**Kick-off: servo motor for packaging machine axes**

Builders of packaging machines need a compact three-phase AC servo motor with built-in position feedback for their film and infeed axes. They order it by catalogue number, bolt it on, and expect a spare to fit years later. Plan for 10,000 a year.

**Performance**
- 2.3 N m at standstill and 2.1 N m at 3000 rpm, from a 400 V servo drive at 1.6 A; 9.2 N m peak.
- Rotor inertia up to 1.2 kg cm², because these axes start and stop all day. Film register needs smooth running at creep speed.
- Absolute position within one turn at power-up, with at least 100,000 positions a turn.
- Nothing hangs on these axes, so the motor may coast when power is cut.

**Machine interfaces**
- Flange to DIN 42948 form A: spigot 80 j6, four M6 screws on a 100 mm circle. Fitters tighten them from the motor side with an ordinary hex key.
- Smooth shaft end to DIN 748, 14 k6 x 30, with an M5 centre thread to DIN 332-D.
- Existing cables with M23 x 1 couplings: eight poles for power, earth and winding temperature, seventeen for feedback. They usually lead toward the shaft end; some machines need another direction, set by hand.

**Loads and surroundings**
- 300 N across the shaft's tip for 20,000 hours at 3000 rpm. No axial load in service, but 1400 N along the shaft while a coupling is pushed on.
- Dusty halls up to 40 °C, with splashes: IP64, no fan.

**Room and mass**
- Up to 235 mm behind the flange face, 100 mm wide and 90 mm above the shaft axis, with the cables toward the shaft end.
- Up to 5 kg; one fitter holds it in place.

Processes and suppliers are open.

The designer's answer:

**Torque from a slim rotor**

I start with the rotor, because torque and inertia pull against each other. A motor without a fan sustains roughly 15 kPa of shear in its air gap. With a rotor 36 mm across and 75 mm long, 2.3 N m needs 2.3 / (2 × 76.3 cm³) = 15 kPa. As solid steel its inertia is ½ × 0.59 kg × (1.8 cm)² = 0.96 kg cm². The light glass band and the gaps between the magnets take off about 0.1, and shaft ends, balance discs and encoder hub add about 0.15, which makes 1.0. A 45 mm rotor would need only 48 mm of length for the same shear, but inertia then grows with the diameter squared, to about 1.5. That breaks the 1.2 limit, so I spend length instead.

The rotor has eight poles of NdFeB magnets, the stator twelve slots with a coil round each tooth. Cogging repeats every 360 / 24 = 15 degrees, so I split the magnets into three rows turned 5 degrees apart. One rotor sheet serves all rows: its tab runs in one of three keyways, 130 degrees apart, which is three poles less 5 degrees. Glue and a 0.3 mm glass band hold the magnets, and 0.5 mm of air remains to the stator.

Each tooth gets 86 turns of 0.5 mm wire, 0.55 over the enamel: 86 × 0.238 = 20.4 mm² in 30 mm² of room, with a 2 mm lane left for the winding needle. I estimate 1.5 N m/A and 90 V per 1000 rpm. That gives 1.6 × 1.5 = 2.4 N m, and 270 V at 3000 rpm, which leaves the drive room to control current.

At 11 ohm between phases the winding loses 1.5 × 1.6² × 11 = 42 W cold and about 57 W at 110 °C. The body's sides, some 0.062 m², shed about 31 W at 50 K over the hall. The rest must leave through the flange. I therefore pot the winding heads in epoxy under vacuum and keep metal contact all the way from stack to machine.

**A body that lets the key in**

The M6 screws sit 35.4 mm from the axis in both directions, in front of a body 77 mm square. A plain square would cover them, and a square slim enough to clear them would cut into the stator. I take a step out of each corner along the housing's full 125 mm. A 10 mm screw head then has 1.9 mm to the nearest wall.

That constant section suits an extrusion in 6063-T6. A die-cast cup is the alternative, but at 1 degree of draft over 125 mm it adds 2.2 mm to a wall that is only 2.5 mm at the flats. The short, pocketed ends do suit die casting at this volume: front shield, rear shield and cover are A380, machined at fits and joints. In iron, the housing and castings would add about 1.7 kg and put the motor over 5 kg.

Four M4 bolts run through the housing's wall from the flange into the rear shield. At 2.3 N m each clamps about 2.9 kN, and the joints hold 4 × 2.9 kN × 0.1 × 37 mm = 43 N m by friction, against 9.2.

The stator is 150 sheets of 0.5 mm electrical steel, stamped, bonded, and ground outside as a stack. It is shrunk in 0.100 to 0.145 mm tight. From 20 to 110 °C the aluminium outgrows it by 72 × 11.9e-6 × 90 = 0.077 mm, so the loosest pair keeps 0.023. The scatter of a stamped edge alone would use that up, hence the grinding. A pin clocks the stack and backs the fit.

For insulation, a creased PET liner stands 3 mm out of each slot end, and a PPSU wedge closes the slot and parts its two phases. Moulded PPS formers carry the wire over the stack's ends. The rear one holds 24 pins for a ring-shaped FR4 board that joins the coils, so nobody splices wires by hand.

**Holding the shaft still for the encoder**

A resolver is rugged but falls short of 100,000 clean positions. I buy a single-turn inductive absolute encoder with 131,072. It has no bearing of its own, so my bearings must hold its 0.6 mm scanning gap.

The front bearing, a 6203, is fixed by a retaining ring on the shaft and another in the shield, with a chosen shim taking up the room. The rear one, a 6201, floats. A wave spring pushes it forward with about 90 N, and an O-ring stops its outer ring from creeping. The 300 N at the tip acts 44 mm ahead of the front bearing's centre, on a span of 132 mm, so that bearing carries 300 × 176 / 132 = 400 N. With a rating near 9.5 kN this gives (9500 / 400)³ = 13,400 million turns, or 74,000 hours at 3000 rpm. Grease will set the real life, so I specify a high-temperature one.

The shaft is C45, turned and ground. At its undercut, 13.6 mm across, the side load bends it with 300 N × 30 mm / 247 mm³ = 36 MPa. Tripled for the notch, that is 108, where C45 stands about 250 in reversed bending. The coupling's 1400 N passes through the front retaining ring, whose groove wall sees 1400 / 21 = 67 MPa, against a yield near 300. The shield's groove sees 1400 / 162 = 9 MPa, and the bearing may take about 2.3 kN, half its static rating.

The encoder's hub seats in a 1:10 taper in the shaft's rear end. Its body then slides up to 1 mm either way to the right gap and is clamped by two set screws, which absorbs the length errors of everything in front.

**Two cables, one cover**

Both connectors are bought M23 angled receptacles that swivel through 300 degrees and stay by friction. If both stood on the cover, opening it would drag the phase leads along. I put power on the rear shield and feedback on the cover, 43.5 mm further back and 29 mm to the side. Facing forward, the feedback mouth lies beside the back of the power head, with at least 4.7 mm between them. The feedback elbow must be turned away before the power elbow can go right round.

Phase and temperature leads end in keyed plugs with a loop of slack, and a collar in the rear shield keeps them off the shaft. The earth lead has its own screw, and its contact leads the phases by 1.5 mm. The sensor lies in the rear winding head.

O-rings seal the housing's ends and the connectors, a flat gasket seals the cover, and the front bearing's own seal closes the shaft opening.

**Order of work**

The stator is wound, tested, shrunk into the housing at 160 °C and potted. The rotor is built from the rear of the shaft, banded and balanced, then pressed into the front shield's bearing. A jig guides it into the stator, since the magnets pull sideways. The rear shield follows, then tie bolts, power connector, encoder and cover. Four screws later open the encoder for service. The front bearing is bonded in, so changing it is workshop work.

**Against the brief**

- Standstill torque, torque at speed, peak torque and smoothness: to be tested. The estimate at standstill is 2.4 N m.
- Inertia: met by calculation, about 1.0 kg cm² of 1.2.
- Feedback: met, 131,072 absolute positions for 100,000 asked.
- Flange: met in spigot, bolt circle and holes. I hold the spigot's lower limit at -0.007, where j6 ends. Opening it to -0.009 for the lathe would miss the fit by 0.002 mm; the full j6 leaves a band of 0.019 mm instead of 0.021 and may cost more gauging.
- Shaft end: met in size, fit, thread and centre hole. A form D centre drill for M5 cuts the countersink to its full 8.1 mm, and a relief of 5.3 mm before the thread; a countersink of 6.6 mm would be 1.5 mm too small for DIN 332-D.
- Cable couplings: met in thread and poles, M23 x 1 with eight and seventeen; plugs under 29 mm across fit side by side. The contacts' assignment must still be compared with the existing cables.
- Cable direction: met for both cables forward, rearward or to the same side, within each connector's 300 degrees, if the feedback elbow is turned first.
- Screw access: met with an L-shaped hex key in the corner channel. A straight driver fouls the rear shield, whose corners stand at 48 mm radius while the screws sit at 50.
- Shaft loads: met by calculation, 74,000 hours against 20,000; grease life to be tested.
- IP64: to be tested. The front relies on a bearing seal, and liquid standing in the recess of a shaft-up motor is its worst case. If it leaks, the shield's 25 mm seat must get an oil seal, not fitted so far.
- 40 °C hall without a fan: to be tested on a real machine plate, since much of the heat goes there.
- Room: met, 211 mm of 235 behind the flange face, 88 mm of 100 wide, 78.5 mm of 90 above the axis.
- Mass: met, 4.4 kg allowed for, under the limit of 5; the parts add up to about 3.7 kg without leads and slot resin.
- Spares: flange, shaft end and couplings are standard, but years of encoder supply have yet to be agreed with its maker.

Two weak spots remain. The tightest shrink fit puts an estimated 150 MPa into the housing's thin flats, against a yield of at least 170, so frost may set it slightly. And if shaft and housing both warm by 60 K, the scanning gap grows by about 0.11 mm of its 0.6. Both go on the test list. Cooling adds about 0.9 MPa per kelvin, so the flats reach 170 near -2 °C: before release the housing needs a stronger alloy, such as 6082-T6, or closer limits on the fit. The gap's growth must be held against the encoder's tolerance.

design.py (build123d, millimetres) builds the pieces and their assembly, and ends with product, the parts list, where each made piece names the folder of its shop programs. Its other words: bodies: what moves as one, the first standing still; joins: how the copies of a body hold; joints: a tree, each at 0 in the pose drawn; after: joints that move first; holds_by: the pair that keeps a setting, or hand, or load; flexible: thin and springy; cables: drawn only; order: each copy with the way it comes from, and how far; show: about six seconds of the product at work; stands: false if it is held, hung or bolted down; mounted: what a wall, door or bench holds; part_of: the larger machine; in_place: wound, tied or threaded where it sits; yearly: how many are made in a year; spec: the ratings, loads, sizes and flows of such a product; drives: what moves each axis; tools: tool points with their payload; tolerances: datums, sizes and fits that matter, by piece. Part 1 of 3:

FILE: design.py
"""Self-cooled AC servo motor, 400 V, 1.6 A, 2.3 N m, 3000 rpm, with a single-turn absolute encoder.

Pieces that lie about the shaft have it as their Z, which points to the rear; their Y is up.
A station is a distance behind the flange face. Connector pieces stand on Z, the mouth toward -Y.
"""
from math import cos, radians, sin, tan

from build123d import *


# Flange to DIN 42948 form A: spigot 80 j6, four M6 screws on a circle of 100
FLANGE = 88
FLANGE_T = 10
FLANGE_CUT, FLANGE_R, FLANGE_CHAMFER = 7.5, 2, 0.4
SPIGOT_D = 80
SPIGOT_FIT = (-0.007, 0.012)  # j6
SPIGOT_H, SPIGOT_CHAMFER = 3, 0.8
SPIGOT_RELIEF_W, SPIGOT_RELIEF_DEPTH = 1.5, 0.3
MOUNT_PCD, MOUNT_D = 100, 6.6
EDGE_BREAK = 0.3  # at both ends of the mounting holes, and at the mouths of the tie bolts' counterbores
RECESS_D, RECESS_FLOOR = 70, 2.7
BOSS_D, BOSS_FACE = 42, 1.5  # a hub that stops on the shaft's shoulder stays 1 mm or more off the boss
OPENING_D = 24
OIL_SEAT_D, OIL_SEAT_END = 25, 4  # for the optional oil seal, which this motor doesn't have
OPENING_END, OPENING_CHAMFER = 5, 0.7  # from the chamfer at its back on, the shaft's retaining ring has room to spread
AXIS_HEIGHT = FLANGE / 2

# Body
BODY = 77
BODY_LENGTH = 211
CORNER_D, CORNER_BLEND = 96, 5
CHANNEL_X, CHANNEL_Y, CHANNEL_R = 27, 28.5, 2
LOBE_R = 3
HOUSING_END = 135
SHIELD_END = 163
HOUSING_L = HOUSING_END - FLANGE_T
SHIELD_L = SHIELD_END - HOUSING_END
GASKET_T, GASKET_GAP, GASKET_W, GASKET_SEAT_D = 1.5, 1.15, 3.05, 90
COVER_L = BODY_LENGTH - SHIELD_END

# Die castings
STOCK = 0.5
BODY_DRAFT, FLANGE_DRAFT, CORE_DRAFT = 0.7, 1.5, 2
WEB, REAR_WEB, RIB, COVER_WALL = 4, 3, 2.5, 3.5
INSIDE, INSIDE_DRAFT = 69, 1  # across the room in rear shield and cover
CAST_R = 1.2
LEAD_IN = 0.5

# Pilots and their O-rings, alike at both ends of the housing
BORE_D = 72
FIT_PLAY = 0.04
PILOT_D, PILOT_L, PILOT_BORE = BORE_D - FIT_PLAY, 6, 66
SEAT_L = PILOT_L + 0.5
SEAL_ID, SEAL_CORD = 69.5, 1.5
SEAL_GROOVE_D, SEAL_GROOVE_W, SEAL_AT = 69.7, 2, 3
EXTRUDED_BORE, LAND_BORE = 70, 71

# A dowel in each end of the housing clocks the shield, and enters it before the O-ring drags
DOWEL_AT, DOWEL_D, DOWEL_L, DOWEL_IN, DOWEL_PLAY, DOWEL_ROOM = (24, -34.3), 3, 10, 5, 0.1, 5.5
PIN_GRIP, REAM_STOCK, REAM_SHORT = 0.02, 0.2, 1

# Screws: sizes, and holes as (thread, tap drill, thread depth, drill depth)
# Torques in N m: tie bolts (class 10.9) 2.3, encoder hub 2.5, earth 1.5, cover 1, connectors 0.5, encoder clamp 0.4
TIE_X, TIE_Y = 35, 24.5
TIE_L, TIE_HOLE, TIE_SINK_D, TIE_SINK = 143, 4.3, 7.5, 4.5
TIE_HEAD_D, TIE_HEAD_H, TIE_KEY, TIE_KEY_DEPTH = 6.8, 4, 3, 2.2
TIE_SHANK, TIE_THREAD_L, TIE_RELIEF = 3.55, 12, 2
TIE_WAY_D, TIE_WAY_L = 5, TIE_THREAD_L + 2  # both ends of the extruded holes are drilled out, true to the bore, for the thread to float in
TIE_HEAD = [(TIE_SHANK / 2, 0), (TIE_HEAD_D / 2, 0), (TIE_HEAD_D / 2, TIE_HEAD_H - 0.4), (TIE_HEAD_D / 2 - 0.4, TIE_HEAD_H), (0, TIE_HEAD_H)]
TIE_TAP = (4, 3.3, 14, 16)
COVER_PCD, COVER_SCREW_L, COVER_HOLE, COVER_SINK_D, COVER_SINK_AT = 84, 20, 3.4, 6.3, 14
COVER_TAP = (3, 2.5, 7.5, 8.5)
EARTH_AT, EARTH_FACE, EARTH_BOSS_D, EARTH_SCREW_L = (18, 23), 12, 8, 8
EARTH_TAP = (4, 3.3, 8.5, 10)
SOCKET_SCREW_L = 8
SOCKET_TAP = (2.5, 2.05, 6.3, 7.2)

# Bearings as (bore, inner ring's rim, outside, width): 6203-2RS C3 fixed, 6201-2RS C3 floating
FRONT_BEARING, FRONT_BEARING_AT = (17, 24.4, 40, 12), 8
REAR_BEARING, REAR_BEARING_AT = (12, 18.4, 32, 10), 141
FRONT_BEARING_END = FRONT_BEARING_AT + FRONT_BEARING[3]
REAR_BEARING_END = REAR_BEARING_AT + REAR_BEARING[3]
FRONT_HUB_D, FRONT_HUB_END, FRONT_ROOM_D = 48, 25, 34
FRONT_SEAT_D = FRONT_BEARING[2] + 0.02  # H7; retaining compound fills the play, so the ring neither creeps nor lets water by
FRONT_SEAT_FIT = (-0.02, 0.005)  # 40 H7, from the size as drawn
REAR_HUB_D, REAR_LIP_D, GUARD_D = 39, 18, 22
BORE_RING_T, BORE_GROOVE_D, BORE_GROOVE_W = 1.75, 42.5, 1.85  # DIN 472, 40
SHAFT_RING_T, SHAFT_GROOVE_D, SHAFT_GROOVE_W, SHAFT_GROOVE_EDGE = 1, 16.2, 1.1, 1.2  # DIN 471, 17
SHIM_ID, SHIM_OD, SHIM_T = 28, 39.9, 0.3  # DIN 988, 28 x 40; chosen in steps of 0.05 to fill the room between bearing and ring
# Each retaining ring bears on the far wall of its groove, so only the bearing's own play of about 0.1 is left to the shaft.
BORE_RING_AT, SHAFT_RING_AT = FRONT_BEARING_END + SHIM_T, FRONT_BEARING_AT - SHAFT_RING_T
BORE_GROOVE = (BORE_RING_AT + BORE_RING_T - BORE_GROOVE_W, BORE_RING_AT + BORE_RING_T)
SHAFT_GROOVE = (SHAFT_RING_AT, SHAFT_RING_AT + SHAFT_GROOVE_W)
# An O-ring round the floating bearing keeps it from creeping, and lets it slide.
CREEP_RING_ID, CREEP_GROOVE_D, CREEP_RING_AT = 31.5, 34.5, REAR_BEARING_AT + REAR_BEARING[3] / 2
SPRING_ID, SPRING_OD, SPRING_T, SPRING_WAVES = 24.6, 31.4, 0.4, 3
SPRING_FREE, SPRING_GAP, SPRING_SQUEEZE = 3.8, 2, 0.3
SPRING_FLOOR = REAR_BEARING_END + SPRING_GAP - HOUSING_END

# Stator: 12 slots, 86 turns of 0.5 mm wire on each tooth give 11 ohm between phases and, warm, 1.5 N m/A and 90 V at 1000 rpm
SHEET, SHEETS = 0.5, 150
STACK_AT, STACK_L = 38, SHEET * SHEETS
STACK_END = STACK_AT + STACK_L
# The bonded stack is ground outside and shrunk into a bore of 72 M7, in which it stays tight beyond the drive's limit of 110 C
STATOR_D, STATOR_BORE = BORE_D + 0.1, 37
STATOR_SEAT_FIT, STATOR_FIT = (-0.03, 0), (0, 0.015)  # M7, and the stack as ground
# A pin through the housing's wall stands in a notch behind one tooth: it clocks the stack, and backs the fit against the torque.
KEY_D, KEY_L, KEY_TIP, KEY_PLAY, KEY_ANGLE, KEY_AT = 4, 6, 34.7, 0.1, 225, STACK_END - 8
INDEX_R, INDEX_D, INDEX_ANGLES = 33.5, 1.5, (45, 135)  # holes for the formers' spigots
SLOTS, FIRST_TOOTH = 12, 165
SLOT_PITCH = 360 / SLOTS
# SLOT_TOP is measured along the slot; SLOT_BOTTOM and the sizes of formers and coils along the tooth.
TOOTH_W, SLOT_TOP, SLOT_BOTTOM, SLOT_MOUTH, SLOT_R = 5.2, 20, 31.8, 2.2, 0.5
# The liner folds under the tooth tips, and the wedge's head lies inside it: from wire to iron is 3 mm along this lap, and at the ends.
LINER_T, LINER_PROUD, LINER_MOUTH = 0.3, 3, 2.2
WEDGE_PLAY, WEDGE_WEB, WEDGE_END = 0.05, 1.2, 32.3
LINER_L = STACK_L + 2 * LINER_PROUD
FORMER_D, FORMER_H, FORMER_PLAY, FORMER_DRAFT, SPIGOT_PIN_L = 69, 11, 0.1, 1, 2
BRIDGE_R, BRIDGE_POCKET = 1.5, (7, 2, 2.7)
BRIDGE_H = LINER_PROUD + BRIDGE_R
LIP_IN, LIP_H, TERMINAL_LIP_W = 19, 7.5, 7.6
TERMINAL_AT, TERMINAL_PITCH, TERMINAL_D, TERMINAL_L, TERMINAL_IN, WRAP_H = 20.5, 4.4, 1, 10, 3.5, 2
PEG_PCD, PEG_D, PEG_H, PEG_TEETH = 66.4, 1.6, 4, (2, 5, 9)  # unevenly spaced, so the board goes on one way only
# The needle, 1.5 wide, has a lane of 2 between the coils. Each side has 30 mm2, of which the enamelled wire fills two thirds.
COIL_IN, COIL_OUT, COIL_GAP, WIRE_D = 22, 31.4, 2, 0.55
FRONT_POTTING_L, REAR_POTTING_L, POTTING_BORE = 12, 15.5, 37.4

# Connection board, with the header of the phase leads and the temperature sensor's socket
BOARD_D, BOARD_BORE, BOARD_T = 70, 38, 1.6
BOARD_AT = STACK_END + FORMER_H
BOARD_TOP = BOARD_AT + BOARD_T
TERMINAL_HOLE, POST_HOLE, PEG_HOLE, SENSOR_HOLE = 1.3, 1.2, 1.8, 3.6
PHASES, POWER_HEADER_R, POWER_HEADER_ANGLE, POWER_PITCH = 3, 26.3, FIRST_TOOTH - SLOT_PITCH / 2, 4.2
POWER_HEADER, POWER_PLUG = (7, 14.6, 17), (5, 12.4, 13)
SENSOR_D, SENSOR_TIP, SENSOR_AT, SENSOR_ANGLE = 3.2, 6.5, 26.7, FIRST_TOOTH - SLOT_PITCH * 1.5
SENSOR_SOCKET, SENSOR_PLUG, SENSOR_PITCH = (5, 6.4, 17), (3.4, 4.8, 11), 2
PLUG_IN, PLUG_KEY = 7, (1.2, 1.6)
PHASE_LEAD_D, SENSOR_LEAD_D, ENCODER_LEAD_D = 1.6, 1.6, 4

# Rotor: 8 poles, north and south in turn, in 3 rows, each turned by a third of the cogging period
POLES, ROWS, ROW_SKEW = 8, 3, -5
ROW_L = STACK_L / ROWS
ROTOR_D, BAND_T = 36, 0.3
MAGNET_W, MAGNET_H, MAGNET_L = 11, 3, 24.5
MAGNET_R = ROTOR_D / 2 - BAND_T
FACET = MAGNET_R - MAGNET_H
CORE_D, CORE_BORE, GLUE_GAP = 33, 20, 0.2
# Each row is a bonded pack, whose tab runs in a keyway of its own; the keyways lie three poles and one skew apart.
TAB_W, TAB_TIP, KEYWAY_W, KEYWAY_FLOOR = 2.9, 8.6, 3, 8.4
ROW_TURN = 3 * 360 / POLES + ROW_SKEW
DISC_D, DISC_T, BALANCE_PCD, BALANCE_D, BALANCE_HOLES = 35, 4, 28, 3, 8

END_D, END_FIT = 14.006, (-0.005, 0.006)  # drawn and ground at the middle of k6
END_L, END_CHAMFER = 30, 0.8
END_TAP, END_SINK_D, END_RELIEF_D, END_RELIEF = (5, 4.2, 12.5, 17), 8.1, 5.3, 4  # DIN 332-D, M5
LAND_D = 16
LAND_END = SHAFT_RING_AT - SHAFT_GROOVE_EDGE - LEAD_IN  # the retaining ring's lugs are through the shield's opening before it spreads
UNDERCUT = [(END_D / 2, -2), (END_D / 2 - 0.2, -1.25), (END_D / 2 - 0.2, 0)]  # DIN 509 form E
BEARING_GRIP, CORE_GRIP = 0.01, 0.04  # the seat of core and discs has a straight knurl too
COLLAR_D, COLLAR_END = 22, STACK_AT - DISC_T
CORE_SEAT_END = STACK_END + DISC_T + 1
KEYWAY_END = STACK_AT - 0.5  # centre of the keyways' round ends
NECK_D, STUB_D, SHAFT_END = 16, 11.8, 162
TAPER_D, TAPER, TAPER_L = 9.25, 1 / 10, 12  # the encoder's 1:10 cone
HUB_TAP = (5, 4.2, 22.5, 26)

# Encoder
# Its hub is drawn into the cone first. The body then slides in its seat to where the setting gauge gives the scanning gap,
# which takes up the -0.5 to +0.6 of all lengths and the cone, and two set screws in its keyways clamp it there.
ENCODER_D, ENCODER_L, ENCODER_SEAT_D, ENCODER_SEAT_L, ENCODER_TRAVEL = 56, 21, 57, 6, 1
ENCODER_AT = SHIELD_END + PILOT_L - ENCODER_SEAT_L
ENCODER_BOARD_AT, SCAN_GAP, HUB_END, HUB_SCREW_L = 16, 0.6, 13, 35
HEADER_AT, HEADER, PLUG = (-17, 0), (7, 15, 5), (5, 13, 9)
POSTS, FIRST_POST = 4, 8
CLAMP_AT, CLAMP_TIP, CLAMP_KEYWAY_W, CLAMP_SCREW_L, CLAMP_TAP = ENCODER_AT + ENCODER_SEAT_L / 2, 27.5, 3.1, 6, (3, 2.5)

# Angled swivel connectors, size 1: M23 x 1, flange 25 square with holes on 19.8
SOCKET_X, POWER_AT, SIGNAL_AT = 14.5, 148, 191.5
BASE, BASE_T, BASE_R, BASE_PITCH, BASE_HOLE = 25, 2.4, 2.5, 19.8, 2.7
COLLAR, COLLAR_FLAT, COLLAR_H = 24.5, 13.5, 10.5
SWIVEL_D, SWIVEL_L, PASSAGE_D = 19, 7, 15
BASE_SEAL_ID = 17
THROAT_D, THROAT_H, RISER_D = 23, 13, 24.5
MOUTH_HEIGHT, HEAD_D, HEAD_FRONT = 26.3, 25.6, 24
LID_W, LID_L, LID_TOP, LID_RAMP = 12, 8, 40, 2
LUG_W, LUG_ANGLES = 2.6, (42, 138)
SCREW_WAY_D = 4.8  # two flutes in the elbow's back let screw and driver straight down
FLUTE_R, FLUTE_DEPTH, FLUTE_ANGLES = 1.6, 0.4, (22, 40, 140, 158)
MOUTH = 41
RIM_D, RIM_L, THREAD_D, THREAD_L, NOSE_D, BARREL_BORE = 24, 3, 23, 8, 22, 20
THREAD_AT = HEAD_FRONT - MOUTH + RIM_L + 1.5
INSERT_L, INSERT_FACE, PIN_L, POWER_PIN_BACK, THIN_PIN_BACK = 24, 13, 26, 2, 3
EARTH_LEADS_BY = 1.5  # the earth contact makes first and breaks last
# The power contacts end inside the insert, 3 from all metal, and each crimp has a chamber of its own, 10 deep
POWER_PIN_END, SHROUD_D, SHROUD_END, CHAMBER_D = 21, 16.6, 31, 2.4
POWER_PIN_D, THIN_PIN_D, PIN_CIRCLE = 2, 1, 12
SIGNAL_INSERT_D, SIGNAL_FACE, SIGNAL_LOBE_D, SIGNAL_LOBE_H, SLEEVE_BACK, OUTER_SIGNAL_PINS = 14.5, 9.5, 2.8, 2, 6, 11
PLASTIC_GRIP = 0.04  # interference of inserts, contacts and plug
INSERT_D = BARREL_BORE + PLASTIC_GRIP
BUSH_BORE, BUSH_L, BUSH_COLLAR_T, BUSH_PLAY, BUSH_SINK_D, BUSH_SINK = 11.5, 3.8, 0.9, 0.25, 16, 1
BUSH_GATE_FLAT = 7.2  # from the bush's axis
LEAD_WAY_D, LEAD_WAY_DEPTH, SCREW_RIB_W, SCREW_RIB_Y = 14, 6.5, 5.6, 30.4  # the leads' plugs pass the hole

LABEL, LABEL_AT = (50, 25, 0.1), 72

QUADRANTS = ((1, 1), (-1, 1), (-1, -1), (1, -1))
ON_FLOOR = (Align.CENTER, Align.CENTER, Align.MIN)
TIE_PLACES = [(sx * TIE_X, sy * TIE_Y) for sy in (1, -1) for sx in (1, -1)]


def polar(radius, angle):
    return radius * cos(radians(angle)), radius * sin(radians(angle))


def swung(place, angle):
    c, s = polar(1, angle)
    return place[0] * c - place[1] * s, place[0] * s + place[1] * c


def lean(height, angle=CORE_DRAFT):
    return height * tan(radians(angle))


def circle_of(diameter, count, first=0):
    return [polar(diameter / 2, first + k * 360 / count) for k in range(count)]


MOUNT_PLACES = circle_of(MOUNT_PCD, 4, 45)
COVER_PLACES = circle_of(COVER_PCD, 4, 45)
CLAMP_ANGLES = [FIRST_POST, FIRST_POST + 360 / POSTS]
BASE_PLACES = [(sx * BASE_PITCH / 2, sy * BASE_PITCH / 2) for sy in (1, -1) for sx in (1, -1)]
TOOTH_ANGLES = [FIRST_TOOTH + k * SLOT_PITCH for k in range(SLOTS)]
SLOT_ANGLES = [angle - SLOT_PITCH / 2 for angle in TOOTH_ANGLES]
INDEX_PLACES = [polar(INDEX_R, angle) for angle in INDEX_ANGLES]
TERMINALS = [(TERMINAL_AT, side * TERMINAL_PITCH / 2) for side in (-1, 1)]  # a coil's start and end
TERMINAL_PLACES = [swung(place, angle) for angle in TOOTH_ANGLES for place in TERMINALS]
PHASE_POLES = [(0, k * POWER_PITCH) for k in (1, 0, -1)]  # U, V, W
POST_PLACES = [swung((POWER_HEADER_R, y), POWER_HEADER_ANGLE) for _, y in PHASE_POLES]
SENSOR_POLES = [(0, side * SENSOR_PITCH / 2) for side in (1, -1)]
PEG_PLACES = [polar(PEG_PCD / 2, TOOTH_ANGLES[k]) for k in PEG_TEETH]
POWER_HEADER_PLACE, SENSOR_PLACE = polar(POWER_HEADER_R, POWER_HEADER_ANGLE), polar(SENSOR_AT, SENSOR_ANGLE)
POWER_SEAT = (-SOCKET_X, POWER_AT - HOUSING_END)
SIGNAL_SEAT = (SOCKET_X, SIGNAL_AT - SHIELD_END)
# Contacts as seen from the mouth: earth, U, V, W; sensor; unused brake places
POWER_PINS = [(0, 0), *(polar(PIN_CIRCLE / 2, angle) for angle in (60, 0, -60))]
SENSOR_PINS = [polar(PIN_CIRCLE / 2, angle) for angle in (240, 200)]
BRAKE_PLACES = [polar(PIN_CIRCLE / 2, angle) for angle in (160, 120)]
SIGNAL_PLACES = [*circle_of(PIN_CIRCLE - 0.4, OUTER_SIGNAL_PINS, -90), *circle_of(PIN_CIRCLE / 2, 5, 90), (0, 0)]
SIGNAL_PINS = [place for k, place in enumerate(SIGNAL_PLACES) if k not in (0, 3, 4, 6, 10)]


def outline(corners, plane=Plane.XY):
    """A closed outline through corners (u, v), or (u, v, radius) where it is rounded."""
    with BuildSketch(plane) as sketch:
        Polygon(*[corner[:2] for corner in corners], align=None)
        for u, v, radius in (corner for corner in corners if len(corner) == 3):
            fillet(sketch.vertices().sort_by_distance((u, v, 0))[0], radius)
    return sketch.sketch


def drafted(sketch, start, end, angle, tip_r=0):
    """The faces of a sketch drawn out from z = start to end, narrowing by a draft angle; the far edges may be rounded."""
    prisms = []
    for face in sketch.faces():
        with BuildPart() as prism:
            extrude(face, abs(end - start), dir=(0, 0, 1))
            draft(prism.faces().filter_by(Plane.XY, reverse=True), Plane.XY, angle)
            if tip_r:
                fillet(prism.edges().group_by(Axis.Z)[-1], tip_r)
            if end < start:
                mirror(about=Plane.XY, mode=Mode.REPLACE)
        prisms.append(Pos(0, 0, start) * prism.part)
    return prisms


def half_section(corners):
    """Half a section through the axis, from corners (radius, z)."""
    return outline(corners, Plane.XZ)


def band(inner_d, outer_d, start, end):
    return half_section([(inner_d / 2, start), (outer_d / 2, start), (outer_d / 2, end), (inner_d / 2, end)])


def tapped(tap):
    """Half a blind tapped hole that runs from z = 0 toward -Z, with the drill's point."""
    thread, drill, thread_depth, drill_depth = tap
    point = drill / 2 / tan(radians(70))
    return half_section([(0, 0), (thread / 2, 0), (thread / 2, -thread_depth), (drill / 2, -thread_depth), (drill / 2, -drill_depth), (0, -drill_depth - point)])


def tapped_hole(tap):
    with BuildPart() as hole:
        revolve(tapped(tap), Axis.Z)
    return hole.part


def drilled_hole(d, depth, reamed=False):
    """A blind hole from z = 0 toward -Z; a reamed one ends in a short length of the drill's size."""
    return tapped_hole((d, d - REAM_STOCK + PIN_GRIP, depth, depth + REAM_SHORT) if reamed else (d, d, depth / 2, depth))


def radial(angle, radius, z):
    """A place on a circle round the shaft, with its own Z pointing outward."""
    return Rot(0, 0, angle) * Location((radius, 0, z), (0, 90, 0))


def pilot_contour(face, way, d=PILOT_D):
    """A pilot that stands on a joint face toward way, from its tip to its root."""
    tip = face + way * PILOT_L
    return [(d / 2 - LEAD_IN, tip), (d / 2, tip - way * LEAD_IN), (d / 2, face)]


def seal_groove(face, way):
    middle = face + way * SEAL_AT
    return band(SEAL_GROOVE_D, BORE_D + 1, middle - SEAL_GROOVE_W / 2, middle + SEAL_GROOVE_W / 2)


def seat_contour(face, way, depth):
    """A bore for a pilot, from its mouth inward; the 20 degree lead-in spares the O-ring."""
    return [(BORE_D / 2 + 0.4, face), (BORE_D / 2, face + way * 1.1), (BORE_D / 2, face + way * depth)]


def rear_outline(behind_housing, top=0):
    """The section of the rear castings, which taper together; top is stock for the connector's seat."""
    less = lean(behind_housing, BODY_DRAFT)
    top += less if top else 0
    with BuildSketch() as sketch:
        with Locations((0, top / 2)):
            Rectangle(BODY - 2 * less, BODY - 2 * less + top)
        Circle(CORNER_D / 2 - less, mode=Mode.INTERSECT)
        fillet(sketch.vertices(), CORNER_BLEND)
    return sketch.sketch


def mirrored(corners, sx, sy):
    """The corners of the first quadrant in another one, still counter-clockwise."""
    return [(sx * x, sy * y, *radius) for x, y, *radius in corners[::sx * sy]]


def all_round(corners):
    return [corner for signs in QUADRANTS for corner in mirrored(corners, *signs)]


def seat_plane(seat):
    """The top of the body under a connector."""
    return Plane((seat[0], BODY / 2, seat[1]), x_dir=(1, 0, 0), z_dir=(0, 1, 0))


# ---------------------------------------------------------------- shields, housing and cover

RECESS_WALL_DRAFT = 8
FRONT_WEB_END = RECESS_FLOOR + WEB
FRONT_RIBS, RIB_DROP = 6, 2
FLANGE_RIM, FLANGE_RING_D, POCKET_FLOOR, BOSS_REACH, DOWEL_LUG_W = 3, 75.5, 3.5, 5.5, 5.6
SPIGOT_CONTOUR = [(SPIGOT_D / 2 - SPIGOT_CHAMFER, -SPIGOT_H), (SPIGOT_D / 2, SPIGOT_CHAMFER - SPIGOT_H), (SPIGOT_D / 2, 0)]
FRONT_SEAT_CONTOUR = [
    (FRONT_SEAT_D / 2 + LEAD_IN, FRONT_HUB_END), (FRONT_SEAT_D / 2, FRONT_HUB_END - LEAD_IN),
    (FRONT_SEAT_D / 2, FRONT_BEARING_AT), (FRONT_ROOM_D / 2, FRONT_BEARING_AT), (FRONT_ROOM_D / 2, OPENING_END),
    (OPENING_D / 2 + OPENING_CHAMFER, OPENING_END), (OPENING_D / 2, OPENING_END - OPENING_CHAMFER), (OPENING_D / 2, BOSS_FACE - 1)]


def flange_outline():
    with BuildSketch() as plate:
        Rectangle(FLANGE, FLANGE)
        chamfer(plate.vertices(), FLANGE_CUT)
        fillet(plate.vertices(), FLANGE_R)
    return plate.sketch


def flange_pockets():
    with BuildSketch() as pockets:
        Rectangle(FLANGE - 2 * FLANGE_RIM, 2 * (TIE_Y - BOSS_REACH))
        Rectangle(2 * (TIE_X - BOSS_REACH), FLANGE - 2 * FLANGE_RIM)
        SlotCenterPoint(Vector(DOWEL_AT) / 2, DOWEL_AT, DOWEL_LUG_W, mode=Mode.SUBTRACT)
        Circle(FLANGE_RING_D / 2, mode=Mode.SUBTRACT)
        fillet(pockets.vertices(), 1.3)
    return pockets.sketch


def hub_pockets(hub_r):
    with BuildSketch() as pockets:
        Circle(PILOT_BORE / 2)
        Circle(hub_r, mode=Mode.SUBTRACT)
        with PolarLocations(PILOT_BORE / 2, FRONT_RIBS):
            Rectangle(PILOT_BORE - hub_r, RIB, mode=Mode.SUBTRACT)
        fillet(pockets.vertices(), 2)
    return pockets.sketch


def front_shield_casting():
    front, back = -SPIGOT_H - STOCK, FLANGE_T + STOCK
    pilot_tip, hub_tip = FLANGE_T + PILOT_L + STOCK, FRONT_HUB_END + STOCK
    seat, room, opening = FRONT_BEARING[2] / 2 - 0.3, FRONT_ROOM_D / 2 - STOCK, OPENING_D / 2 - STOCK
    hub_root = FRONT_HUB_D / 2 + lean(hub_tip - pilot_tip)
    with BuildPart() as casting:
        with BuildSketch(Plane.XY.offset(-STOCK)):
            add(flange_outline())
        extrude(amount=FLANGE_T + 2 * STOCK, taper=FLANGE_DRAFT)
        revolve(half_section([
            (0, front), (SPIGOT_D / 2 + STOCK, front), (SPIGOT_D / 2 + STOCK + 0.2, -STOCK, 0.8), (FLANGE / 2 - 1, -STOCK), (FLANGE / 2 - 1, 0),
            (BORE_D / 2 + 1.5, 0), (BORE_D / 2 + 1.5, back), (BORE_D / 2 + STOCK + 0.2, back, 0.6), (BORE_D / 2 + STOCK, pilot_tip),
            (hub_root, pilot_tip), (FRONT_HUB_D / 2, hub_tip), (0, hub_tip)]), Axis.Z)
        # recess with its low boss
        revolve(half_section([
            (0, front), (RECESS_D / 2 + lean(STOCK, RECESS_WALL_DRAFT), front),
            (RECESS_D / 2 - lean(SPIGOT_H + RECESS_FLOOR, RECESS_WALL_DRAFT), RECESS_FLOOR, CAST_R),
            (BOSS_D / 2 + 0.5, RECESS_FLOOR, 0.8), (BOSS_D / 2 - 0.3, BOSS_FACE, 0.8), (0, BOSS_FACE)]), Axis.Z, mode=Mode.SUBTRACT)
        # cored bearing seat
        revolve(half_section([
            (0, BOSS_FACE), (opening - 0.25, BOSS_FACE), (opening, OPENING_END + STOCK),
            (room - 0.2, OPENING_END + STOCK, 0.8), (room, FRONT_BEARING_AT + STOCK),
            (seat - lean(hub_tip - FRONT_BEARING_AT), FRONT_BEARING_AT + STOCK, 0.8), (seat, hub_tip), (0, hub_tip)]), Axis.Z, mode=Mode.SUBTRACT)
        # pockets between hub and pilot leave ribs, which end below the pilot's tip
        add(drafted(hub_pockets(hub_root), pilot_tip, FRONT_WEB_END, 3, CAST_R), mode=Mode.SUBTRACT)
        revolve(half_section([
            (hub_root + 0.2, pilot_tip), (hub_root + 1, pilot_tip - RIB_DROP, 0.8),
            (PILOT_BORE / 2 - 1, pilot_tip - RIB_DROP, 0.8), (PILOT_BORE / 2 - 0.2, pilot_tip)]), Axis.Z, mode=Mode.SUBTRACT)
        # pockets in the flange's back and cored holes keep the walls even
        add(drafted(flange_pockets(), back, POCKET_FLOOR, 3, 0.6), mode=Mode.SUBTRACT)
        with Locations(*[(x, y, -STOCK) for x, y in MOUNT_PLACES]):
            Cone(MOUNT_D / 2 - 0.7, MOUNT_D / 2 - 0.3, back + STOCK, align=ON_FLOOR, mode=Mode.SUBTRACT)
        with Locations(*[(x, y, -STOCK) for x, y in TIE_PLACES]):
            Cone(TIE_HOLE / 2 - 0.7, TIE_HOLE / 2 - 0.3, back + STOCK, align=ON_FLOOR, mode=Mode.SUBTRACT)
    return casting.part


def edge_break(d):
    """The chamfer at the mouth of a hole that runs from z = 0 toward +Z."""
    with BuildPart() as cone:
        Cone(d / 2 + EDGE_BREAK, d / 2 - EDGE_BREAK, 2 * EDGE_BREAK, align=ON_FLOOR)
    return cone.part


def make_front_shield():
    outside = FLANGE
    # the counterbores' chamfers run out in the relief, and spare the spigot
    with BuildPart() as sink_breaks:
        with Locations(*TIE_PLACES):
            add(edge_break(TIE_SINK_D))
        Hole((SPIGOT_D + SPIGOT_RELIEF_W) / 2)
    with BuildPart() as shield:
        add(front_shield_casting())
        revolve(half_section([(0, -SPIGOT_H), *SPIGOT_CONTOUR, (outside, 0), (outside, -5), (0, -5)]), Axis.Z, mode=Mode.SUBTRACT)
        pilot_tip, clear = FLANGE_T + PILOT_L, PILOT_BORE / 2 - 1
        revolve(half_section([(clear, pilot_tip), *pilot_contour(FLANGE_T, 1), (outside, FLANGE_T), (outside, pilot_tip + 1), (clear, pilot_tip + 1)]), Axis.Z, mode=Mode.SUBTRACT)
        revolve(seal_groove(FLANGE_T, 1), Axis.Z, mode=Mode.SUBTRACT)
        revolve(half_section([(0, FRONT_HUB_END + 1), (clear, FRONT_HUB_END + 1), (clear, FRONT_HUB_END), *FRONT_SEAT_CONTOUR, (0, BOSS_FACE - 1)]), Axis.Z, mode=Mode.SUBTRACT)
        revolve(band(0, BORE_GROOVE_D, *BORE_GROOVE), Axis.Z, mode=Mode.SUBTRACT)
        revolve(band(0, OIL_SEAT_D, 0, OIL_SEAT_END), Axis.Z, mode=Mode.SUBTRACT)
        flange_face = shield.faces().filter_by(Plane.XY).filter_by_position(Axis.Z, -0.01, 0.01).sort_by(SortBy.AREA)[-1]
        chamfer(flange_face.outer_wire().edges(), FLANGE_CHAMFER)
        revolve(band(SPIGOT_D, SPIGOT_D + 2 * SPIGOT_RELIEF_W, -1, SPIGOT_RELIEF_DEPTH), Axis.Z, mode=Mode.SUBTRACT)
        with Locations(*MOUNT_PLACES):
            Hole(MOUNT_D / 2)
            with Locations((0, 0, 0), Location((0, 0, FLANGE_T), (180, 0, 0))):
                add(edge_break(MOUNT_D), mode=Mode.SUBTRACT)
        with Locations(*TIE_PLACES):
            Hole(TIE_HOLE / 2)
        with Locations(*[(x, y, -SPIGOT_H) for x, y in TIE_PLACES]):
            Cylinder(TIE_SINK_D / 2, SPIGOT_H + TIE_SINK, align=ON_FLOOR, mode=Mode.SUBTRACT)
        add(sink_breaks.part, mode=Mode.SUBTRACT)
        with Locations((*DOWEL_AT, FLANGE_T)):
            add(drilled_hole(DOWEL_D + DOWEL_PLAY, DOWEL_ROOM), mode=Mode.SUBTRACT)
    return shield.part


def housing_profile():
    """The extruded section: a channel in each corner leaves room for the mounting screws."""
    quarter = [(BODY / 2, CHANNEL_Y, LOBE_R), (CHANNEL_X, CHANNEL_Y, CHANNEL_R), (CHANNEL_X, BODY / 2, CHANNEL_R)]
    with BuildSketch() as profile:
        add(outline(all_round(quarter)))
        Circle(EXTRUDED_BORE / 2, mode=Mode.SUBTRACT)
        with Locations(*TIE_PLACES):
            Circle(TIE_HOLE / 2, mode=Mode.SUBTRACT)
    return profile.sketch


STATOR_SEAT_L = HOUSING_END - STACK_AT


def make_stator_housing():
    with BuildPart() as housing:
        extrude(housing_profile(), HOUSING_L, dir=(0, 0, 1))
        Hole(LAND_BORE / 2)
        revolve(half_section([(0, 0), *seat_contour(0, 1, SEAT_L), (0, SEAT_L)]), Axis.Z, mode=Mode.SUBTRACT)
        revolve(half_section([(0, HOUSING_L), *seat_contour(HOUSING_L, -1, STATOR_SEAT_L), (0, HOUSING_L - STATOR_SEAT_L)]), Axis.Z, mode=Mode.SUBTRACT)
        for face, turn in ((0, 180), (HOUSING_L, 0)):
            with Locations(*[Location((x, y, face), (turn, 0, 0)) for x, y in TIE_PLACES]):
                add(drilled_hole(TIE_WAY_D, TIE_WAY_L), mode=Mode.SUBTRACT)
            with Locations(Location((*DOWEL_AT, face), (turn, 0, 0))):
                add(drilled_hole(DOWEL_D - PIN_GRIP, DOWEL_IN, reamed=True), mode=Mode.SUBTRACT)
        with Locations(radial(KEY_ANGLE, KEY_TIP, KEY_AT - FLANGE_T)):
            Cylinder((KEY_D - PIN_GRIP) / 2, 2 * KEY_L, align=ON_FLOOR, mode=Mode.SUBTRACT)
    return housing.part


# Inside the rear shield four posts carry the encoder and centre the cover
POST_W, POST_AT, POST_SHIFT, POST_PILOT_D = 6.2, 25.5, 4.4, 70
WINDOW_R, WINDOW_W, WINDOW_FROM, WINDOW_TO = 26.7, 10, 120, 167
HUB_RIB_END = 10
ENCODER_FLOOR, POST_TIP = ENCODER_AT - ENCODER_TRAVEL - HOUSING_END, SHIELD_L + PILOT_L
GUARD_END = ENCODER_FLOOR - 0.3  # a collar round the shaft's stub keeps the leads off it
CREEP_GROOVE = (CREEP_RING_AT - HOUSING_END - SEAL_GROOVE_W / 2, CREEP_RING_AT - HOUSING_END + SEAL_GROOVE_W / 2)
REAR_SEAT_CONTOUR = [(REAR_BEARING[2] / 2 + LEAD_IN, 0), (REAR_BEARING[2] / 2, LEAD_IN), (REAR_BEARING[2] / 2, SPRING_FLOOR)]
ENCODER_SEAT_CONTOUR = [(ENCODER_SEAT_D / 2 + LEAD_IN, POST_TIP), (ENCODER_SEAT_D / 2, POST_TIP - LEAD_IN), (ENCODER_SEAT_D / 2, ENCODER_FLOOR)]
POST_CONTOUR = pilot_contour(SHIELD_L, 1, POST_PILOT_D - FIT_PLAY)


def rear_shield_room():
    """The room between the walls, round posts, screw bosses and the ribs for connector and dowel."""
    wall, near, far = INSIDE / 2, POST_SHIFT - POST_W / 2, POST_SHIFT + POST_W / 2
    post = [(wall, near, CAST_R), (POST_AT, near, 1), (POST_AT, far, 1), (wall, far, CAST_R)]
    tie_boss = [(wall, TIE_Y - 5, 1.5), (TIE_X - 3.7, TIE_Y - 2, 2), (TIE_X - 4.3, TIE_Y + 1.7, 1.5)]
    boss, rib = COVER_PLACES[0][0] - 3.2, SOCKET_X + (BASE_PITCH - SCREW_RIB_W) / 2
    plain = [*tie_boss, (boss, boss + 0.5, 2.5), (boss, wall, 1.5)]
    ribbed = [*tie_boss, (boss + 0.2, boss + 0.5, 2), (boss + 0.2, SCREW_RIB_Y, 1.2), (rib, SCREW_RIB_Y, 1.5), (rib, wall, 1.5)]
    corners = []
    for signs in QUADRANTS:
        corners += post + mirrored(ribbed if signs in ((-1, 1), (1, -1)) else plain, *signs)
        post = [(-y, x, radius) for x, y, radius in post]
    return outline(corners)


def rear_shield_casting():
    front, face, back = -PILOT_L - STOCK, SHIELD_L + STOCK, SHIELD_L + PILOT_L + STOCK
    seat, pilot, lip = REAR_BEARING[2] / 2 - 0.3, BORE_D / 2 + STOCK, SPRING_FLOOR - STOCK
    with BuildSketch() as posts:
        with PolarLocations(0, POSTS):
            with Locations((POST_AT + 0.1, POST_SHIFT)):
                RectangleRounded(POST_PILOT_D / 2 + STOCK - POST_AT, POST_W - 0.2, 1, align=(Align.MIN, Align.CENTER))
    flank = [(RIB / 2 + 1.5, 1), (RIB / 2 + 1.5, REAR_WEB), (RIB / 2 + lean(HUB_RIB_END - REAR_WEB), REAR_WEB, 0.8), (RIB / 2, HUB_RIB_END, 0.8)]
    with BuildPart() as rib:
        extrude(outline(flank + mirrored(flank, -1, 1), Plane.YZ.offset(REAR_HUB_D / 2 - 1)), POST_AT + 2 - REAR_HUB_D / 2, dir=(1, 0, 0))
    with BuildSketch() as window:
        with BuildLine() as middle:
            CenterArc((0, 0), WINDOW_R, WINDOW_FROM, WINDOW_TO - WINDOW_FROM)
        SlotArc(middle.wire(), WINDOW_W)
    with BuildPart() as casting:
        add(drafted(rear_outline(-STOCK, STOCK + lean(SHIELD_L, BODY_DRAFT)), -STOCK, face, BODY_DRAFT))
        add(drafted(rear_shield_room(), face, REAR_WEB, INSIDE_DRAFT, 0.6), mode=Mode.SUBTRACT)
        add(drafted(posts.sketch, face, back, CORE_DRAFT))
        # pilot, and bearing hub with its collar
        revolve(half_section([
            (0, front), (pilot, front), (pilot + 0.2, -STOCK, 0.6), (pilot + 1.2, -STOCK), (pilot + 1.2, 1), (REAR_HUB_D / 2 + 2, 1), (REAR_HUB_D / 2 + 2, REAR_WEB),
            (REAR_HUB_D / 2 + lean(lip), REAR_WEB, CAST_R), (REAR_HUB_D / 2, lip + WEB, CAST_R),
            (GUARD_D / 2 + 0.3, lip + WEB, CAST_R), (GUARD_D / 2, GUARD_END, 0.8), (0, GUARD_END)]), Axis.Z)
        revolve(half_section([
            (0, front), (PILOT_BORE / 2, front), (PILOT_BORE / 2 - lean(-front, 3), 0, 0.8), (seat, 0), (seat - lean(lip), lip, 0.8),
            (REAR_LIP_D / 2 + 0.3, lip), (REAR_LIP_D / 2 - 0.3, GUARD_END), (0, GUARD_END)]), Axis.Z, mode=Mode.SUBTRACT)
        # ribs, earth boss and the window for the stator's two sockets
        with PolarLocations(0, POSTS, FIRST_POST + 1.5):
            add(rib.part)
        with Locations((*EARTH_AT, REAR_WEB - 1)):
            Cone(EARTH_BOSS_D / 2 + 0.5, EARTH_BOSS_D / 2, EARTH_FACE - REAR_WEB + 1, align=ON_FLOOR)
        add(drafted(window.sketch, REAR_WEB, 0, 3), mode=Mode.SUBTRACT)
    return casting.part


def make_rear_shield():
    outside, back = CORNER_D, POST_TIP
    with BuildPart() as shield:
        add(rear_shield_casting())
        split(bisect_by=seat_plane(POWER_SEAT), keep=Keep.BOTTOM)
        revolve(half_section([(0, -PILOT_L), *pilot_contour(0, -1), (outside, 0), (outside, -PILOT_L - 1), (0, -PILOT_L - 1)]), Axis.Z, mode=Mode.SUBTRACT)
        revolve(half_section([(0, ENCODER_FLOOR), *reversed(ENCODER_SEAT_CONTOUR), *POST_CONTOUR, (outside, SHIELD_L), (outside, back + 1), (0, back + 1)]), Axis.Z, mode=Mode.SUBTRACT)
        revolve(half_section([(0, 0), *REAR_SEAT_CONTOUR, (0, SPRING_FLOOR)]), Axis.Z, mode=Mode.SUBTRACT)
        revolve(seal_groove(0, -1), Axis.Z, mode=Mode.SUBTRACT)
        revolve(band(0, CREEP_GROOVE_D, *CREEP_GROOVE), Axis.Z, mode=Mode.SUBTRACT)
        with Locations(Location((*DOWEL_AT, 0), (180, 0, 0))):
            add(drilled_hole(DOWEL_D + DOWEL_PLAY, DOWEL_ROOM), mode=Mode.SUBTRACT)
        with Locations(*[Location((x, y, 0), (180, 0, 0)) for x, y in TIE_PLACES]):
            add(tapped_hole(TIE_TAP), mode=Mode.SUBTRACT)
            Hole(TIE_HOLE / 2, TIE_RELIEF)
        with Locations((*EARTH_AT, EARTH_FACE)):
            add(tapped_hole(EARTH_TAP), mode=Mode.SUBTRACT)
        with Locations(*[(x, y, SHIELD_L) for x, y in COVER_PLACES]):
            add(tapped_hole(COVER_TAP), mode=Mode.SUBTRACT)
        with Locations(*[radial(angle, CLAMP_TIP, CLAMP_AT - HOUSING_END) for angle in CLAMP_ANGLES]):
            Cylinder(CLAMP_TAP[0] / 2, 2 * CLAMP_SCREW_L, align=ON_FLOOR, mode=Mode.SUBTRACT)
        with Locations(seat_plane(POWER_SEAT)):
            CounterBoreHole(LEAD_WAY_D / 2, BUSH_SINK_D / 2, BUSH_SINK, LEAD_WAY_DEPTH)
            with Locations(*BASE_PLACES):
                add(tapped_hole(SOCKET_TAP), mode=Mode.SUBTRACT)
    return shield.part


COVER_FLOOR = COVER_L - COVER_WALL
COVER_BOSS = COVER_PLACES[0][0] - 4.8
# The rim is recessed for the gasket; its four corners stand and bear on the rear shield
COVER_SEAT_CONTOUR = [
    (GASKET_SEAT_D / 2, 0), (GASKET_SEAT_D / 2, GASKET_GAP), (POST_PILOT_D / 2 + LEAD_IN, GASKET_GAP),
    (POST_PILOT_D / 2, GASKET_GAP + LEAD_IN), (POST_PILOT_D / 2, 11)]


def cover_corner(wall):
    return [(wall, COVER_BOSS, 1.9), (COVER_BOSS, COVER_BOSS, 4.8), (COVER_BOSS, wall, 1.9)]


def cover_room():
    """The room between the walls, with two ribs for the connector's screws."""
    wall, outer, inner = INSIDE / 2, SOCKET_X + BASE_PITCH / 2, SOCKET_X - BASE_PITCH / 2
    corner, half = cover_corner(wall), SCREW_RIB_W / 2
    ribs = [(COVER_BOSS, SCREW_RIB_Y, 1.6), (outer - half, SCREW_RIB_Y, 1.5), (outer - half, wall, 1.9),
            (inner + half, wall, 1.9), (inner + half, SCREW_RIB_Y, 1.5), (inner - half, SCREW_RIB_Y, 1.5), (inner - half, wall, 1.9)]
    return outline([corner[0], (COVER_BOSS, COVER_BOSS, 3.5)] + ribs + all_round(corner)[len(corner):])


def rear_cover_casting():
    with BuildPart() as casting:
        add(drafted(rear_outline(SHIELD_L - STOCK, STOCK + lean(COVER_L, BODY_DRAFT)), -STOCK, COVER_L, BODY_DRAFT, 1))
        add(drafted(cover_room(), -STOCK, COVER_FLOOR, INSIDE_DRAFT, 0.6), mode=Mode.SUBTRACT)
        # cored wells and holes for the cover's screws
        with Locations(*[(x, y, COVER_SINK_AT) for x, y in COVER_PLACES]):
            Cone(COVER_SINK_D / 2, COVER_SINK_D / 2 + lean(COVER_L - COVER_SINK_AT, 1), COVER_L - COVER_SINK_AT, align=ON_FLOOR, mode=Mode.SUBTRACT)
        with Locations(*[(x, y, -STOCK) for x, y in COVER_PLACES]):
            Cone(COVER_HOLE / 2 - 0.1, COVER_HOLE / 2 - 0.45, COVER_SINK_AT + STOCK, align=ON_FLOOR, mode=Mode.SUBTRACT)
    return casting.part


def make_rear_cover():
    with BuildPart() as cover:
        add(rear_cover_casting())
        split(bisect_by=seat_plane(SIGNAL_SEAT), keep=Keep.BOTTOM)
        revolve(half_section([(0, -1), (CORNER_D, -1), (CORNER_D, 0), *COVER_SEAT_CONTOUR, (0, COVER_SEAT_CONTOUR[-1][1])]), Axis.Z, mode=Mode.SUBTRACT)
        with Locations(*COVER_PLACES):
            Hole(COVER_HOLE / 2)
        with Locations(seat_plane(SIGNAL_SEAT)):
            CounterBoreHole(LEAD_WAY_D / 2, BUSH_SINK_D / 2, BUSH_SINK, LEAD_WAY_DEPTH)
            with Locations(*BASE_PLACES):
                add(tapped_hole(SOCKET_TAP), mode=Mode.SUBTRACT)
    return cover.part


def gasket_outline():
    with BuildSketch() as gasket:
        add(rear_outline(SHIELD_L))
        Circle(GASKET_SEAT_D / 2 - 0.4, mode=Mode.INTERSECT)
        add(outline(all_round(cover_corner(BODY / 2 - lean(SHIELD_L, BODY_DRAFT) - GASKET_W))), mode=Mode.SUBTRACT)
        with Locations(*COVER_PLACES):
            Circle(COVER_HOLE / 2, mode=Mode.SUBTRACT)
    return gasket.sketch


def make_cover_gasket():
    """Drawn as cut; it is squeezed by nearly a quarter when the cover's corners seat."""
    with BuildPart() as gasket:
        extrude(gasket_outline(), GASKET_T)
    return gasket.part


# ---------------------------------------------------------------- stator

HALF_PITCH = radians(SLOT_PITCH / 2)


def slot_side(at, inset=0):
    """Half the width of a slot, at a distance from the axis along its middle line."""
    return at * tan(HALF_PITCH) - (TOOTH_W / 2 + inset) / cos(HALF_PITCH)


def in_slot(along, across):
    """A point given along a tooth and across it, in the coordinates of the slot beside it."""
    return swung((along, -across), SLOT_PITCH / 2)


def both_sides(side, *middle):
    return [(x, -y, *r) for x, y, *r in side] + [*middle] + side[::-1]

def slot_wall(inset, radius, top_radius):
    """A slot's corners behind the tooth tips: one side, and the middle of its floor, which is square to each tooth."""
    top, bottom = SLOT_TOP + inset, SLOT_BOTTOM - inset
    return [(top, slot_side(top, inset), top_radius), (*in_slot(bottom, TOOTH_W / 2 + inset), radius)], (bottom / cos(HALF_PITCH), 0, radius)


def slot_corners():
    """One slot along +X, with its mouth open into the bore."""
    side, floor = slot_wall(0, SLOT_R, 0.3)
    return both_sides([(STATOR_BORE / 2 - 1, SLOT_MOUTH / 2), (SLOT_TOP, SLOT_MOUTH / 2, 0.3), *side], floor)


def notch_corners():
    """The notch for the housing's pin, along +X."""
    return both_sides([(KEY_TIP - KEY_PLAY, (KEY_D + KEY_PLAY) / 2, 0.3), (STATOR_D / 2 + 0.5, (KEY_D + KEY_PLAY) / 2)])


def make_stator_lamination():
    with BuildPart() as lamination:
        with BuildSketch():
            Circle(STATOR_D / 2)
            Circle(STATOR_BORE / 2, mode=Mode.SUBTRACT)
            with PolarLocations(0, SLOTS, SLOT_ANGLES[0]):
                add(outline(slot_corners()), mode=Mode.SUBTRACT)
            add(outline(notch_corners()), rotation=KEY_ANGLE, mode=Mode.SUBTRACT)
            with Locations(*INDEX_PLACES):
                Circle(INDEX_D / 2, mode=Mode.SUBTRACT)
        extrude(amount=SHEET)
    return lamination.part


def liner_corners(inset):
    side, floor = slot_wall(inset, SLOT_R - inset, SLOT_R - inset)
    return both_sides([(SLOT_TOP + inset, LINER_MOUTH / 2), *side], floor)


def make_slot_liner():
    """Creased film that lines the slot and the undersides of both tooth tips."""
    with BuildPart() as liner:
        extrude(outline(liner_corners(0) + liner_corners(LINER_T)[::-1]), LINER_L, dir=(0, 0, 1))
    return liner.part


def make_slot_wedge():
    """The head shuts the slot inside the liner's lips; the web stands between the two phases."""
    inset, web = LINER_T + WEDGE_PLAY, WEDGE_WEB / 2
    top, root = SLOT_TOP + inset, (COIL_IN - web * sin(HALF_PITCH)) / cos(HALF_PITCH)
    side = [(top, slot_side(top, inset), 0.25), in_slot(COIL_IN, TOOTH_W / 2 + inset), (root, web, 0.3), (WEDGE_END, web, 0.5)]
    with BuildPart() as wedge:
        extrude(outline(both_sides(side)), LINER_L, dir=(0, 0, 1))
    return wedge.part


def coil_former(lip_w):
    """A ring with a rounded bridge on each tooth; the bridge's lip keeps the wire off the wedges' room."""
    half, inside = (TOOTH_W - FORMER_PLAY) / 2, SLOT_BOTTOM + FORMER_PLAY / 2
    with BuildPart() as tooth:
        bridge = [(-half, 0), (half, 0), (half, BRIDGE_H, BRIDGE_R), (-half, BRIDGE_H, BRIDGE_R)]
        extrude(outline(bridge, Plane.YZ.offset(LIP_IN)), inside + 1 - LIP_IN, dir=(1, 0, 0))
        with BuildSketch(Plane.XY.offset(LINER_PROUD)):
            with Locations(((LIP_IN + COIL_IN) / 2, 0)):
                Rectangle(COIL_IN - LIP_IN, lip_w)
        extrude(amount=LIP_H - LINER_PROUD, taper=FORMER_DRAFT)
        with BuildSketch():
            with Locations(((COIL_IN + inside) / 2, 0)):
                SlotOverall(*BRIDGE_POCKET[:2])
        extrude(amount=BRIDGE_POCKET[2], taper=2 * FORMER_DRAFT, mode=Mode.SUBTRACT)
    with BuildSketch() as room:
        RegularPolygon(inside + lean(FORMER_H, FORMER_DRAFT), SLOTS, major_radius=False, rotation=SLOT_ANGLES[0])
    with BuildPart() as former:
        Cone(FORMER_D / 2, FORMER_D / 2 - lean(FORMER_H, FORMER_DRAFT / 2), FORMER_H, align=ON_FLOOR)
        add(drafted(room.sketch, FORMER_H, 0, FORMER_DRAFT), mode=Mode.SUBTRACT)
        with PolarLocations(0, SLOTS, FIRST_TOOTH):
            add(tooth.part)
        with Locations(*[(x, y, -SPIGOT_PIN_L) for x, y in INDEX_PLACES]):
            Cone(INDEX_D / 2 - 0.25, (INDEX_D - FORMER_PLAY) / 2, SPIGOT_PIN_L, align=ON_FLOOR)
    return former.part


def make_coil_former():
    """At the drive end the lips are as narrow as the teeth, so that the wedges pass."""
    return coil_former(TOOTH_W - FORMER_PLAY)


def terminal_pins():
    """The inserts of the terminal former, in their places."""
    pin = make_terminal_pin()
    return [Pos(x, y, LIP_H - TERMINAL_IN) * pin for x, y in TERMINAL_PLACES]


def terminal_former_outside():
    """At the rear the lips are wide: they stop the wedges and carry the terminal pins. Three pegs lead the board onto these."""
    with BuildPart() as peg:
        revolve(half_section([(0, 0), (PEG_D / 2, 0), (PEG_D / 2 - 0.05, PEG_H - 0.8), (PEG_D / 2 - 0.35, PEG_H), (0, PEG_H)]), Axis.Z)
    with BuildPart() as former:
        add(coil_former(TERMINAL_LIP_W))
        with Locations(*[(x, y, FORMER_H) for x, y in PEG_PLACES]):
            add(peg.part)
    return former.part


def make_terminal_former():
    with BuildPart() as former:
        add(terminal_former_outside())
        add(terminal_pins(), mode=Mode.SUBTRACT)
    return former.part


def make_terminal_pin():
    with BuildPart() as pin:
        revolve(half_section([(0, 0), (0.35, 0), (TERMINAL_D / 2, 0.3), (TERMINAL_D / 2, TERMINAL_L - 0.8), (0.2, TERMINAL_L), (0, TERMINAL_L)]), Axis.Z)
    return pin.part


COIL_HOLE_W, COIL_HOLE_L = TOOTH_W + 2 * LINER_T, STACK_L + 2 * BRIDGE_H


def coil_envelope():
    """The outside of the turns round one tooth along +X, centred on the stack. Each end of the wire crosses the lip and is wrapped round its pin."""
    lip_top, riser = STACK_L / 2 + LIP_H, COIL_IN + WIRE_D
    with BuildPart() as coil:
        for at in (COIL_IN, COIL_OUT):
            build = at * tan(HALF_PITCH) - COIL_GAP / 2 / cos(HALF_PITCH) - COIL_HOLE_W / 2
            with BuildSketch(Plane.YZ.offset(at)):
                RectangleRounded(COIL_HOLE_W + 2 * build, COIL_HOLE_L + 2 * build, BRIDGE_R + build)
        loft(ruled=True)
        for x, y in TERMINALS:
            with Locations((x, y, lip_top)):
                Cylinder(TERMINAL_D / 2 + WIRE_D, WRAP_H, align=ON_FLOOR)
            with Locations((riser, y, COIL_HOLE_L / 2 + 1)):
                Cylinder(WIRE_D / 2, lip_top + WRAP_H / 2 - COIL_HOLE_L / 2 - 0.5, align=ON_FLOOR)
            with Locations(Location((x, y, lip_top + WRAP_H / 2), (0, 90, 0))):
                Cylinder(WIRE_D / 2 - 0.02, riser - x, align=ON_FLOOR)
    return coil.part


def make_coil():
    with BuildPart() as coil:
        add(coil_envelope())
        with BuildSketch(Plane.YZ):
            RectangleRounded(COIL_HOLE_W, COIL_HOLE_L, BRIDGE_R)
        extrude(amount=COIL_OUT + 1, mode=Mode.SUBTRACT)
        with Locations(*TERMINALS):
            Hole(TERMINAL_D / 2 + 0.02)
    return coil.part


def potting(outer_d, length, former, coil):
    """Resin round a winding head, from the ends of the slot liners on; what the vacuum draws into the slots is left out."""
    with BuildPart() as resin:
        revolve(band(POTTING_BORE, outer_d, LINER_PROUD, length), Axis.Z)
        add(former, mode=Mode.SUBTRACT)
        with Locations((0, 0, -STACK_L / 2)), PolarLocations(0, SLOTS, FIRST_TOOTH):
            add(coil, mode=Mode.SUBTRACT)
    return max(resin.solids(), key=lambda solid: solid.volume)


def make_front_potting():
    return potting(LAND_BORE, FRONT_POTTING_L, make_coil_former(), Rot(180, 0, 0) * coil_envelope())


def make_rear_potting():
    board_top = BOARD_TOP - STACK_END
    with BuildPart() as resin:
        add(potting(BORE_D, REAR_POTTING_L, terminal_former_outside(), coil_envelope()))
        revolve(band(BOARD_BORE, BOARD_D, FORMER_H, board_top), Axis.Z, mode=Mode.SUBTRACT)
        add(terminal_pins(), mode=Mode.SUBTRACT)
        with Locations(Location((*POWER_HEADER_PLACE, board_top), POWER_HEADER_ANGLE)):
            add(make_power_header(), mode=Mode.SUBTRACT)
        with Locations(Location((*SENSOR_PLACE, board_top), SENSOR_ANGLE)):
            add(make_temperature_sensor(), mode=Mode.SUBTRACT)
    return max(resin.solids(), key=lambda solid: solid.volume)


def make_connection_board():
    with BuildPart() as board:
        with BuildSketch():
            Circle(BOARD_D / 2)
            Circle(BOARD_BORE / 2, mode=Mode.SUBTRACT)
            for places, d in ((TERMINAL_PLACES, TERMINAL_HOLE), (POST_PLACES, POST_HOLE), (PEG_PLACES, PEG_HOLE), ([SENSOR_PLACE], SENSOR_HOLE)):
                with Locations(*places):
                    Circle(d / 2, mode=Mode.SUBTRACT)
        extrude(amount=BOARD_T)
    return board.part


def keyed_plug(size, poles, grip=0):
    """A plug with a coding rib and a socket contact for each pole."""
    with BuildPart() as plug:
        Box(size[0], size[1] + grip, size[2], align=ON_FLOOR)
        with Locations((size[0] / 2, 0)):
            Box(*PLUG_KEY, size[2], align=ON_FLOOR)
        if grip:
            chamfer(plug.edges().group_by(Axis.Z)[0], 0.3)
        for x, y in poles:
            with Locations((x, y, 0)):
                Cylinder(TERMINAL_D / 2, PLUG_IN - 1, align=ON_FLOOR, mode=Mode.SUBTRACT)
    return plug.part


def keyed_socket(size, plug, poles):
    """A shroud on z = 0, with a pin for each pole on its floor."""
    floor = size[2] - PLUG_IN
    with BuildPart() as socket:
        Box(*size, align=ON_FLOOR)
        with Locations((0, 0, floor)):
            add(keyed_plug(plug, []), mode=Mode.SUBTRACT)
        with Locations(*[(x, y, floor) for x, y in poles]):
            Cylinder(TERMINAL_D / 2, PLUG_IN - 2, align=ON_FLOOR)
    return socket.part


def make_power_header():
    with BuildPart() as header:
        add(keyed_socket(POWER_HEADER, POWER_PLUG, PHASE_POLES))
        with Locations(*[(x, y, -BOARD_T - 1) for x, y in PHASE_POLES]):
            Cylinder(TERMINAL_D / 2, BOARD_T + 1, align=ON_FLOOR)
    return header.part


def make_power_plug():
    return keyed_plug(POWER_PLUG, PHASE_POLES, PLASTIC_GRIP)


def make_temperature_sensor():
    """The element lies in two sleeves, each proof against the full test voltage. Its socket rests on the board, which holds its tip clear of both coil heads."""
    tip = STACK_END + SENSOR_TIP - BOARD_TOP
    with BuildPart() as sensor:
        add(keyed_socket(SENSOR_SOCKET, SENSOR_PLUG, SENSOR_POLES))
        revolve(half_section([(0, tip), (SENSOR_D / 2, tip, 1), (SENSOR_D / 2, 0), (0, 0)]), Axis.Z)
    return sensor.part


def make_sensor_plug():
    return keyed_plug(SENSOR_PLUG, SENSOR_POLES, PLASTIC_GRIP)


# ---------------------------------------------------------------- rotor

def stepped(start, steps):
    """A shaft's contour from (diameter, end, lead-in) steps that rise from start."""
    corners, way = [], 1 if steps[0][1] > start else -1
    for diameter, end, lead_in in steps:
        corners += [(diameter / 2 - lead_in, start), (diameter / 2, start + way * lead_in), (diameter / 2, end)]
        start = end
    return corners


FRONT_STEPS = [(END_D, 0, END_CHAMFER), (LAND_D, LAND_END, 0.2), (FRONT_BEARING[0] + BEARING_GRIP, FRONT_BEARING_END, LEAD_IN), (COLLAR_D, COLLAR_END, LEAD_IN)]
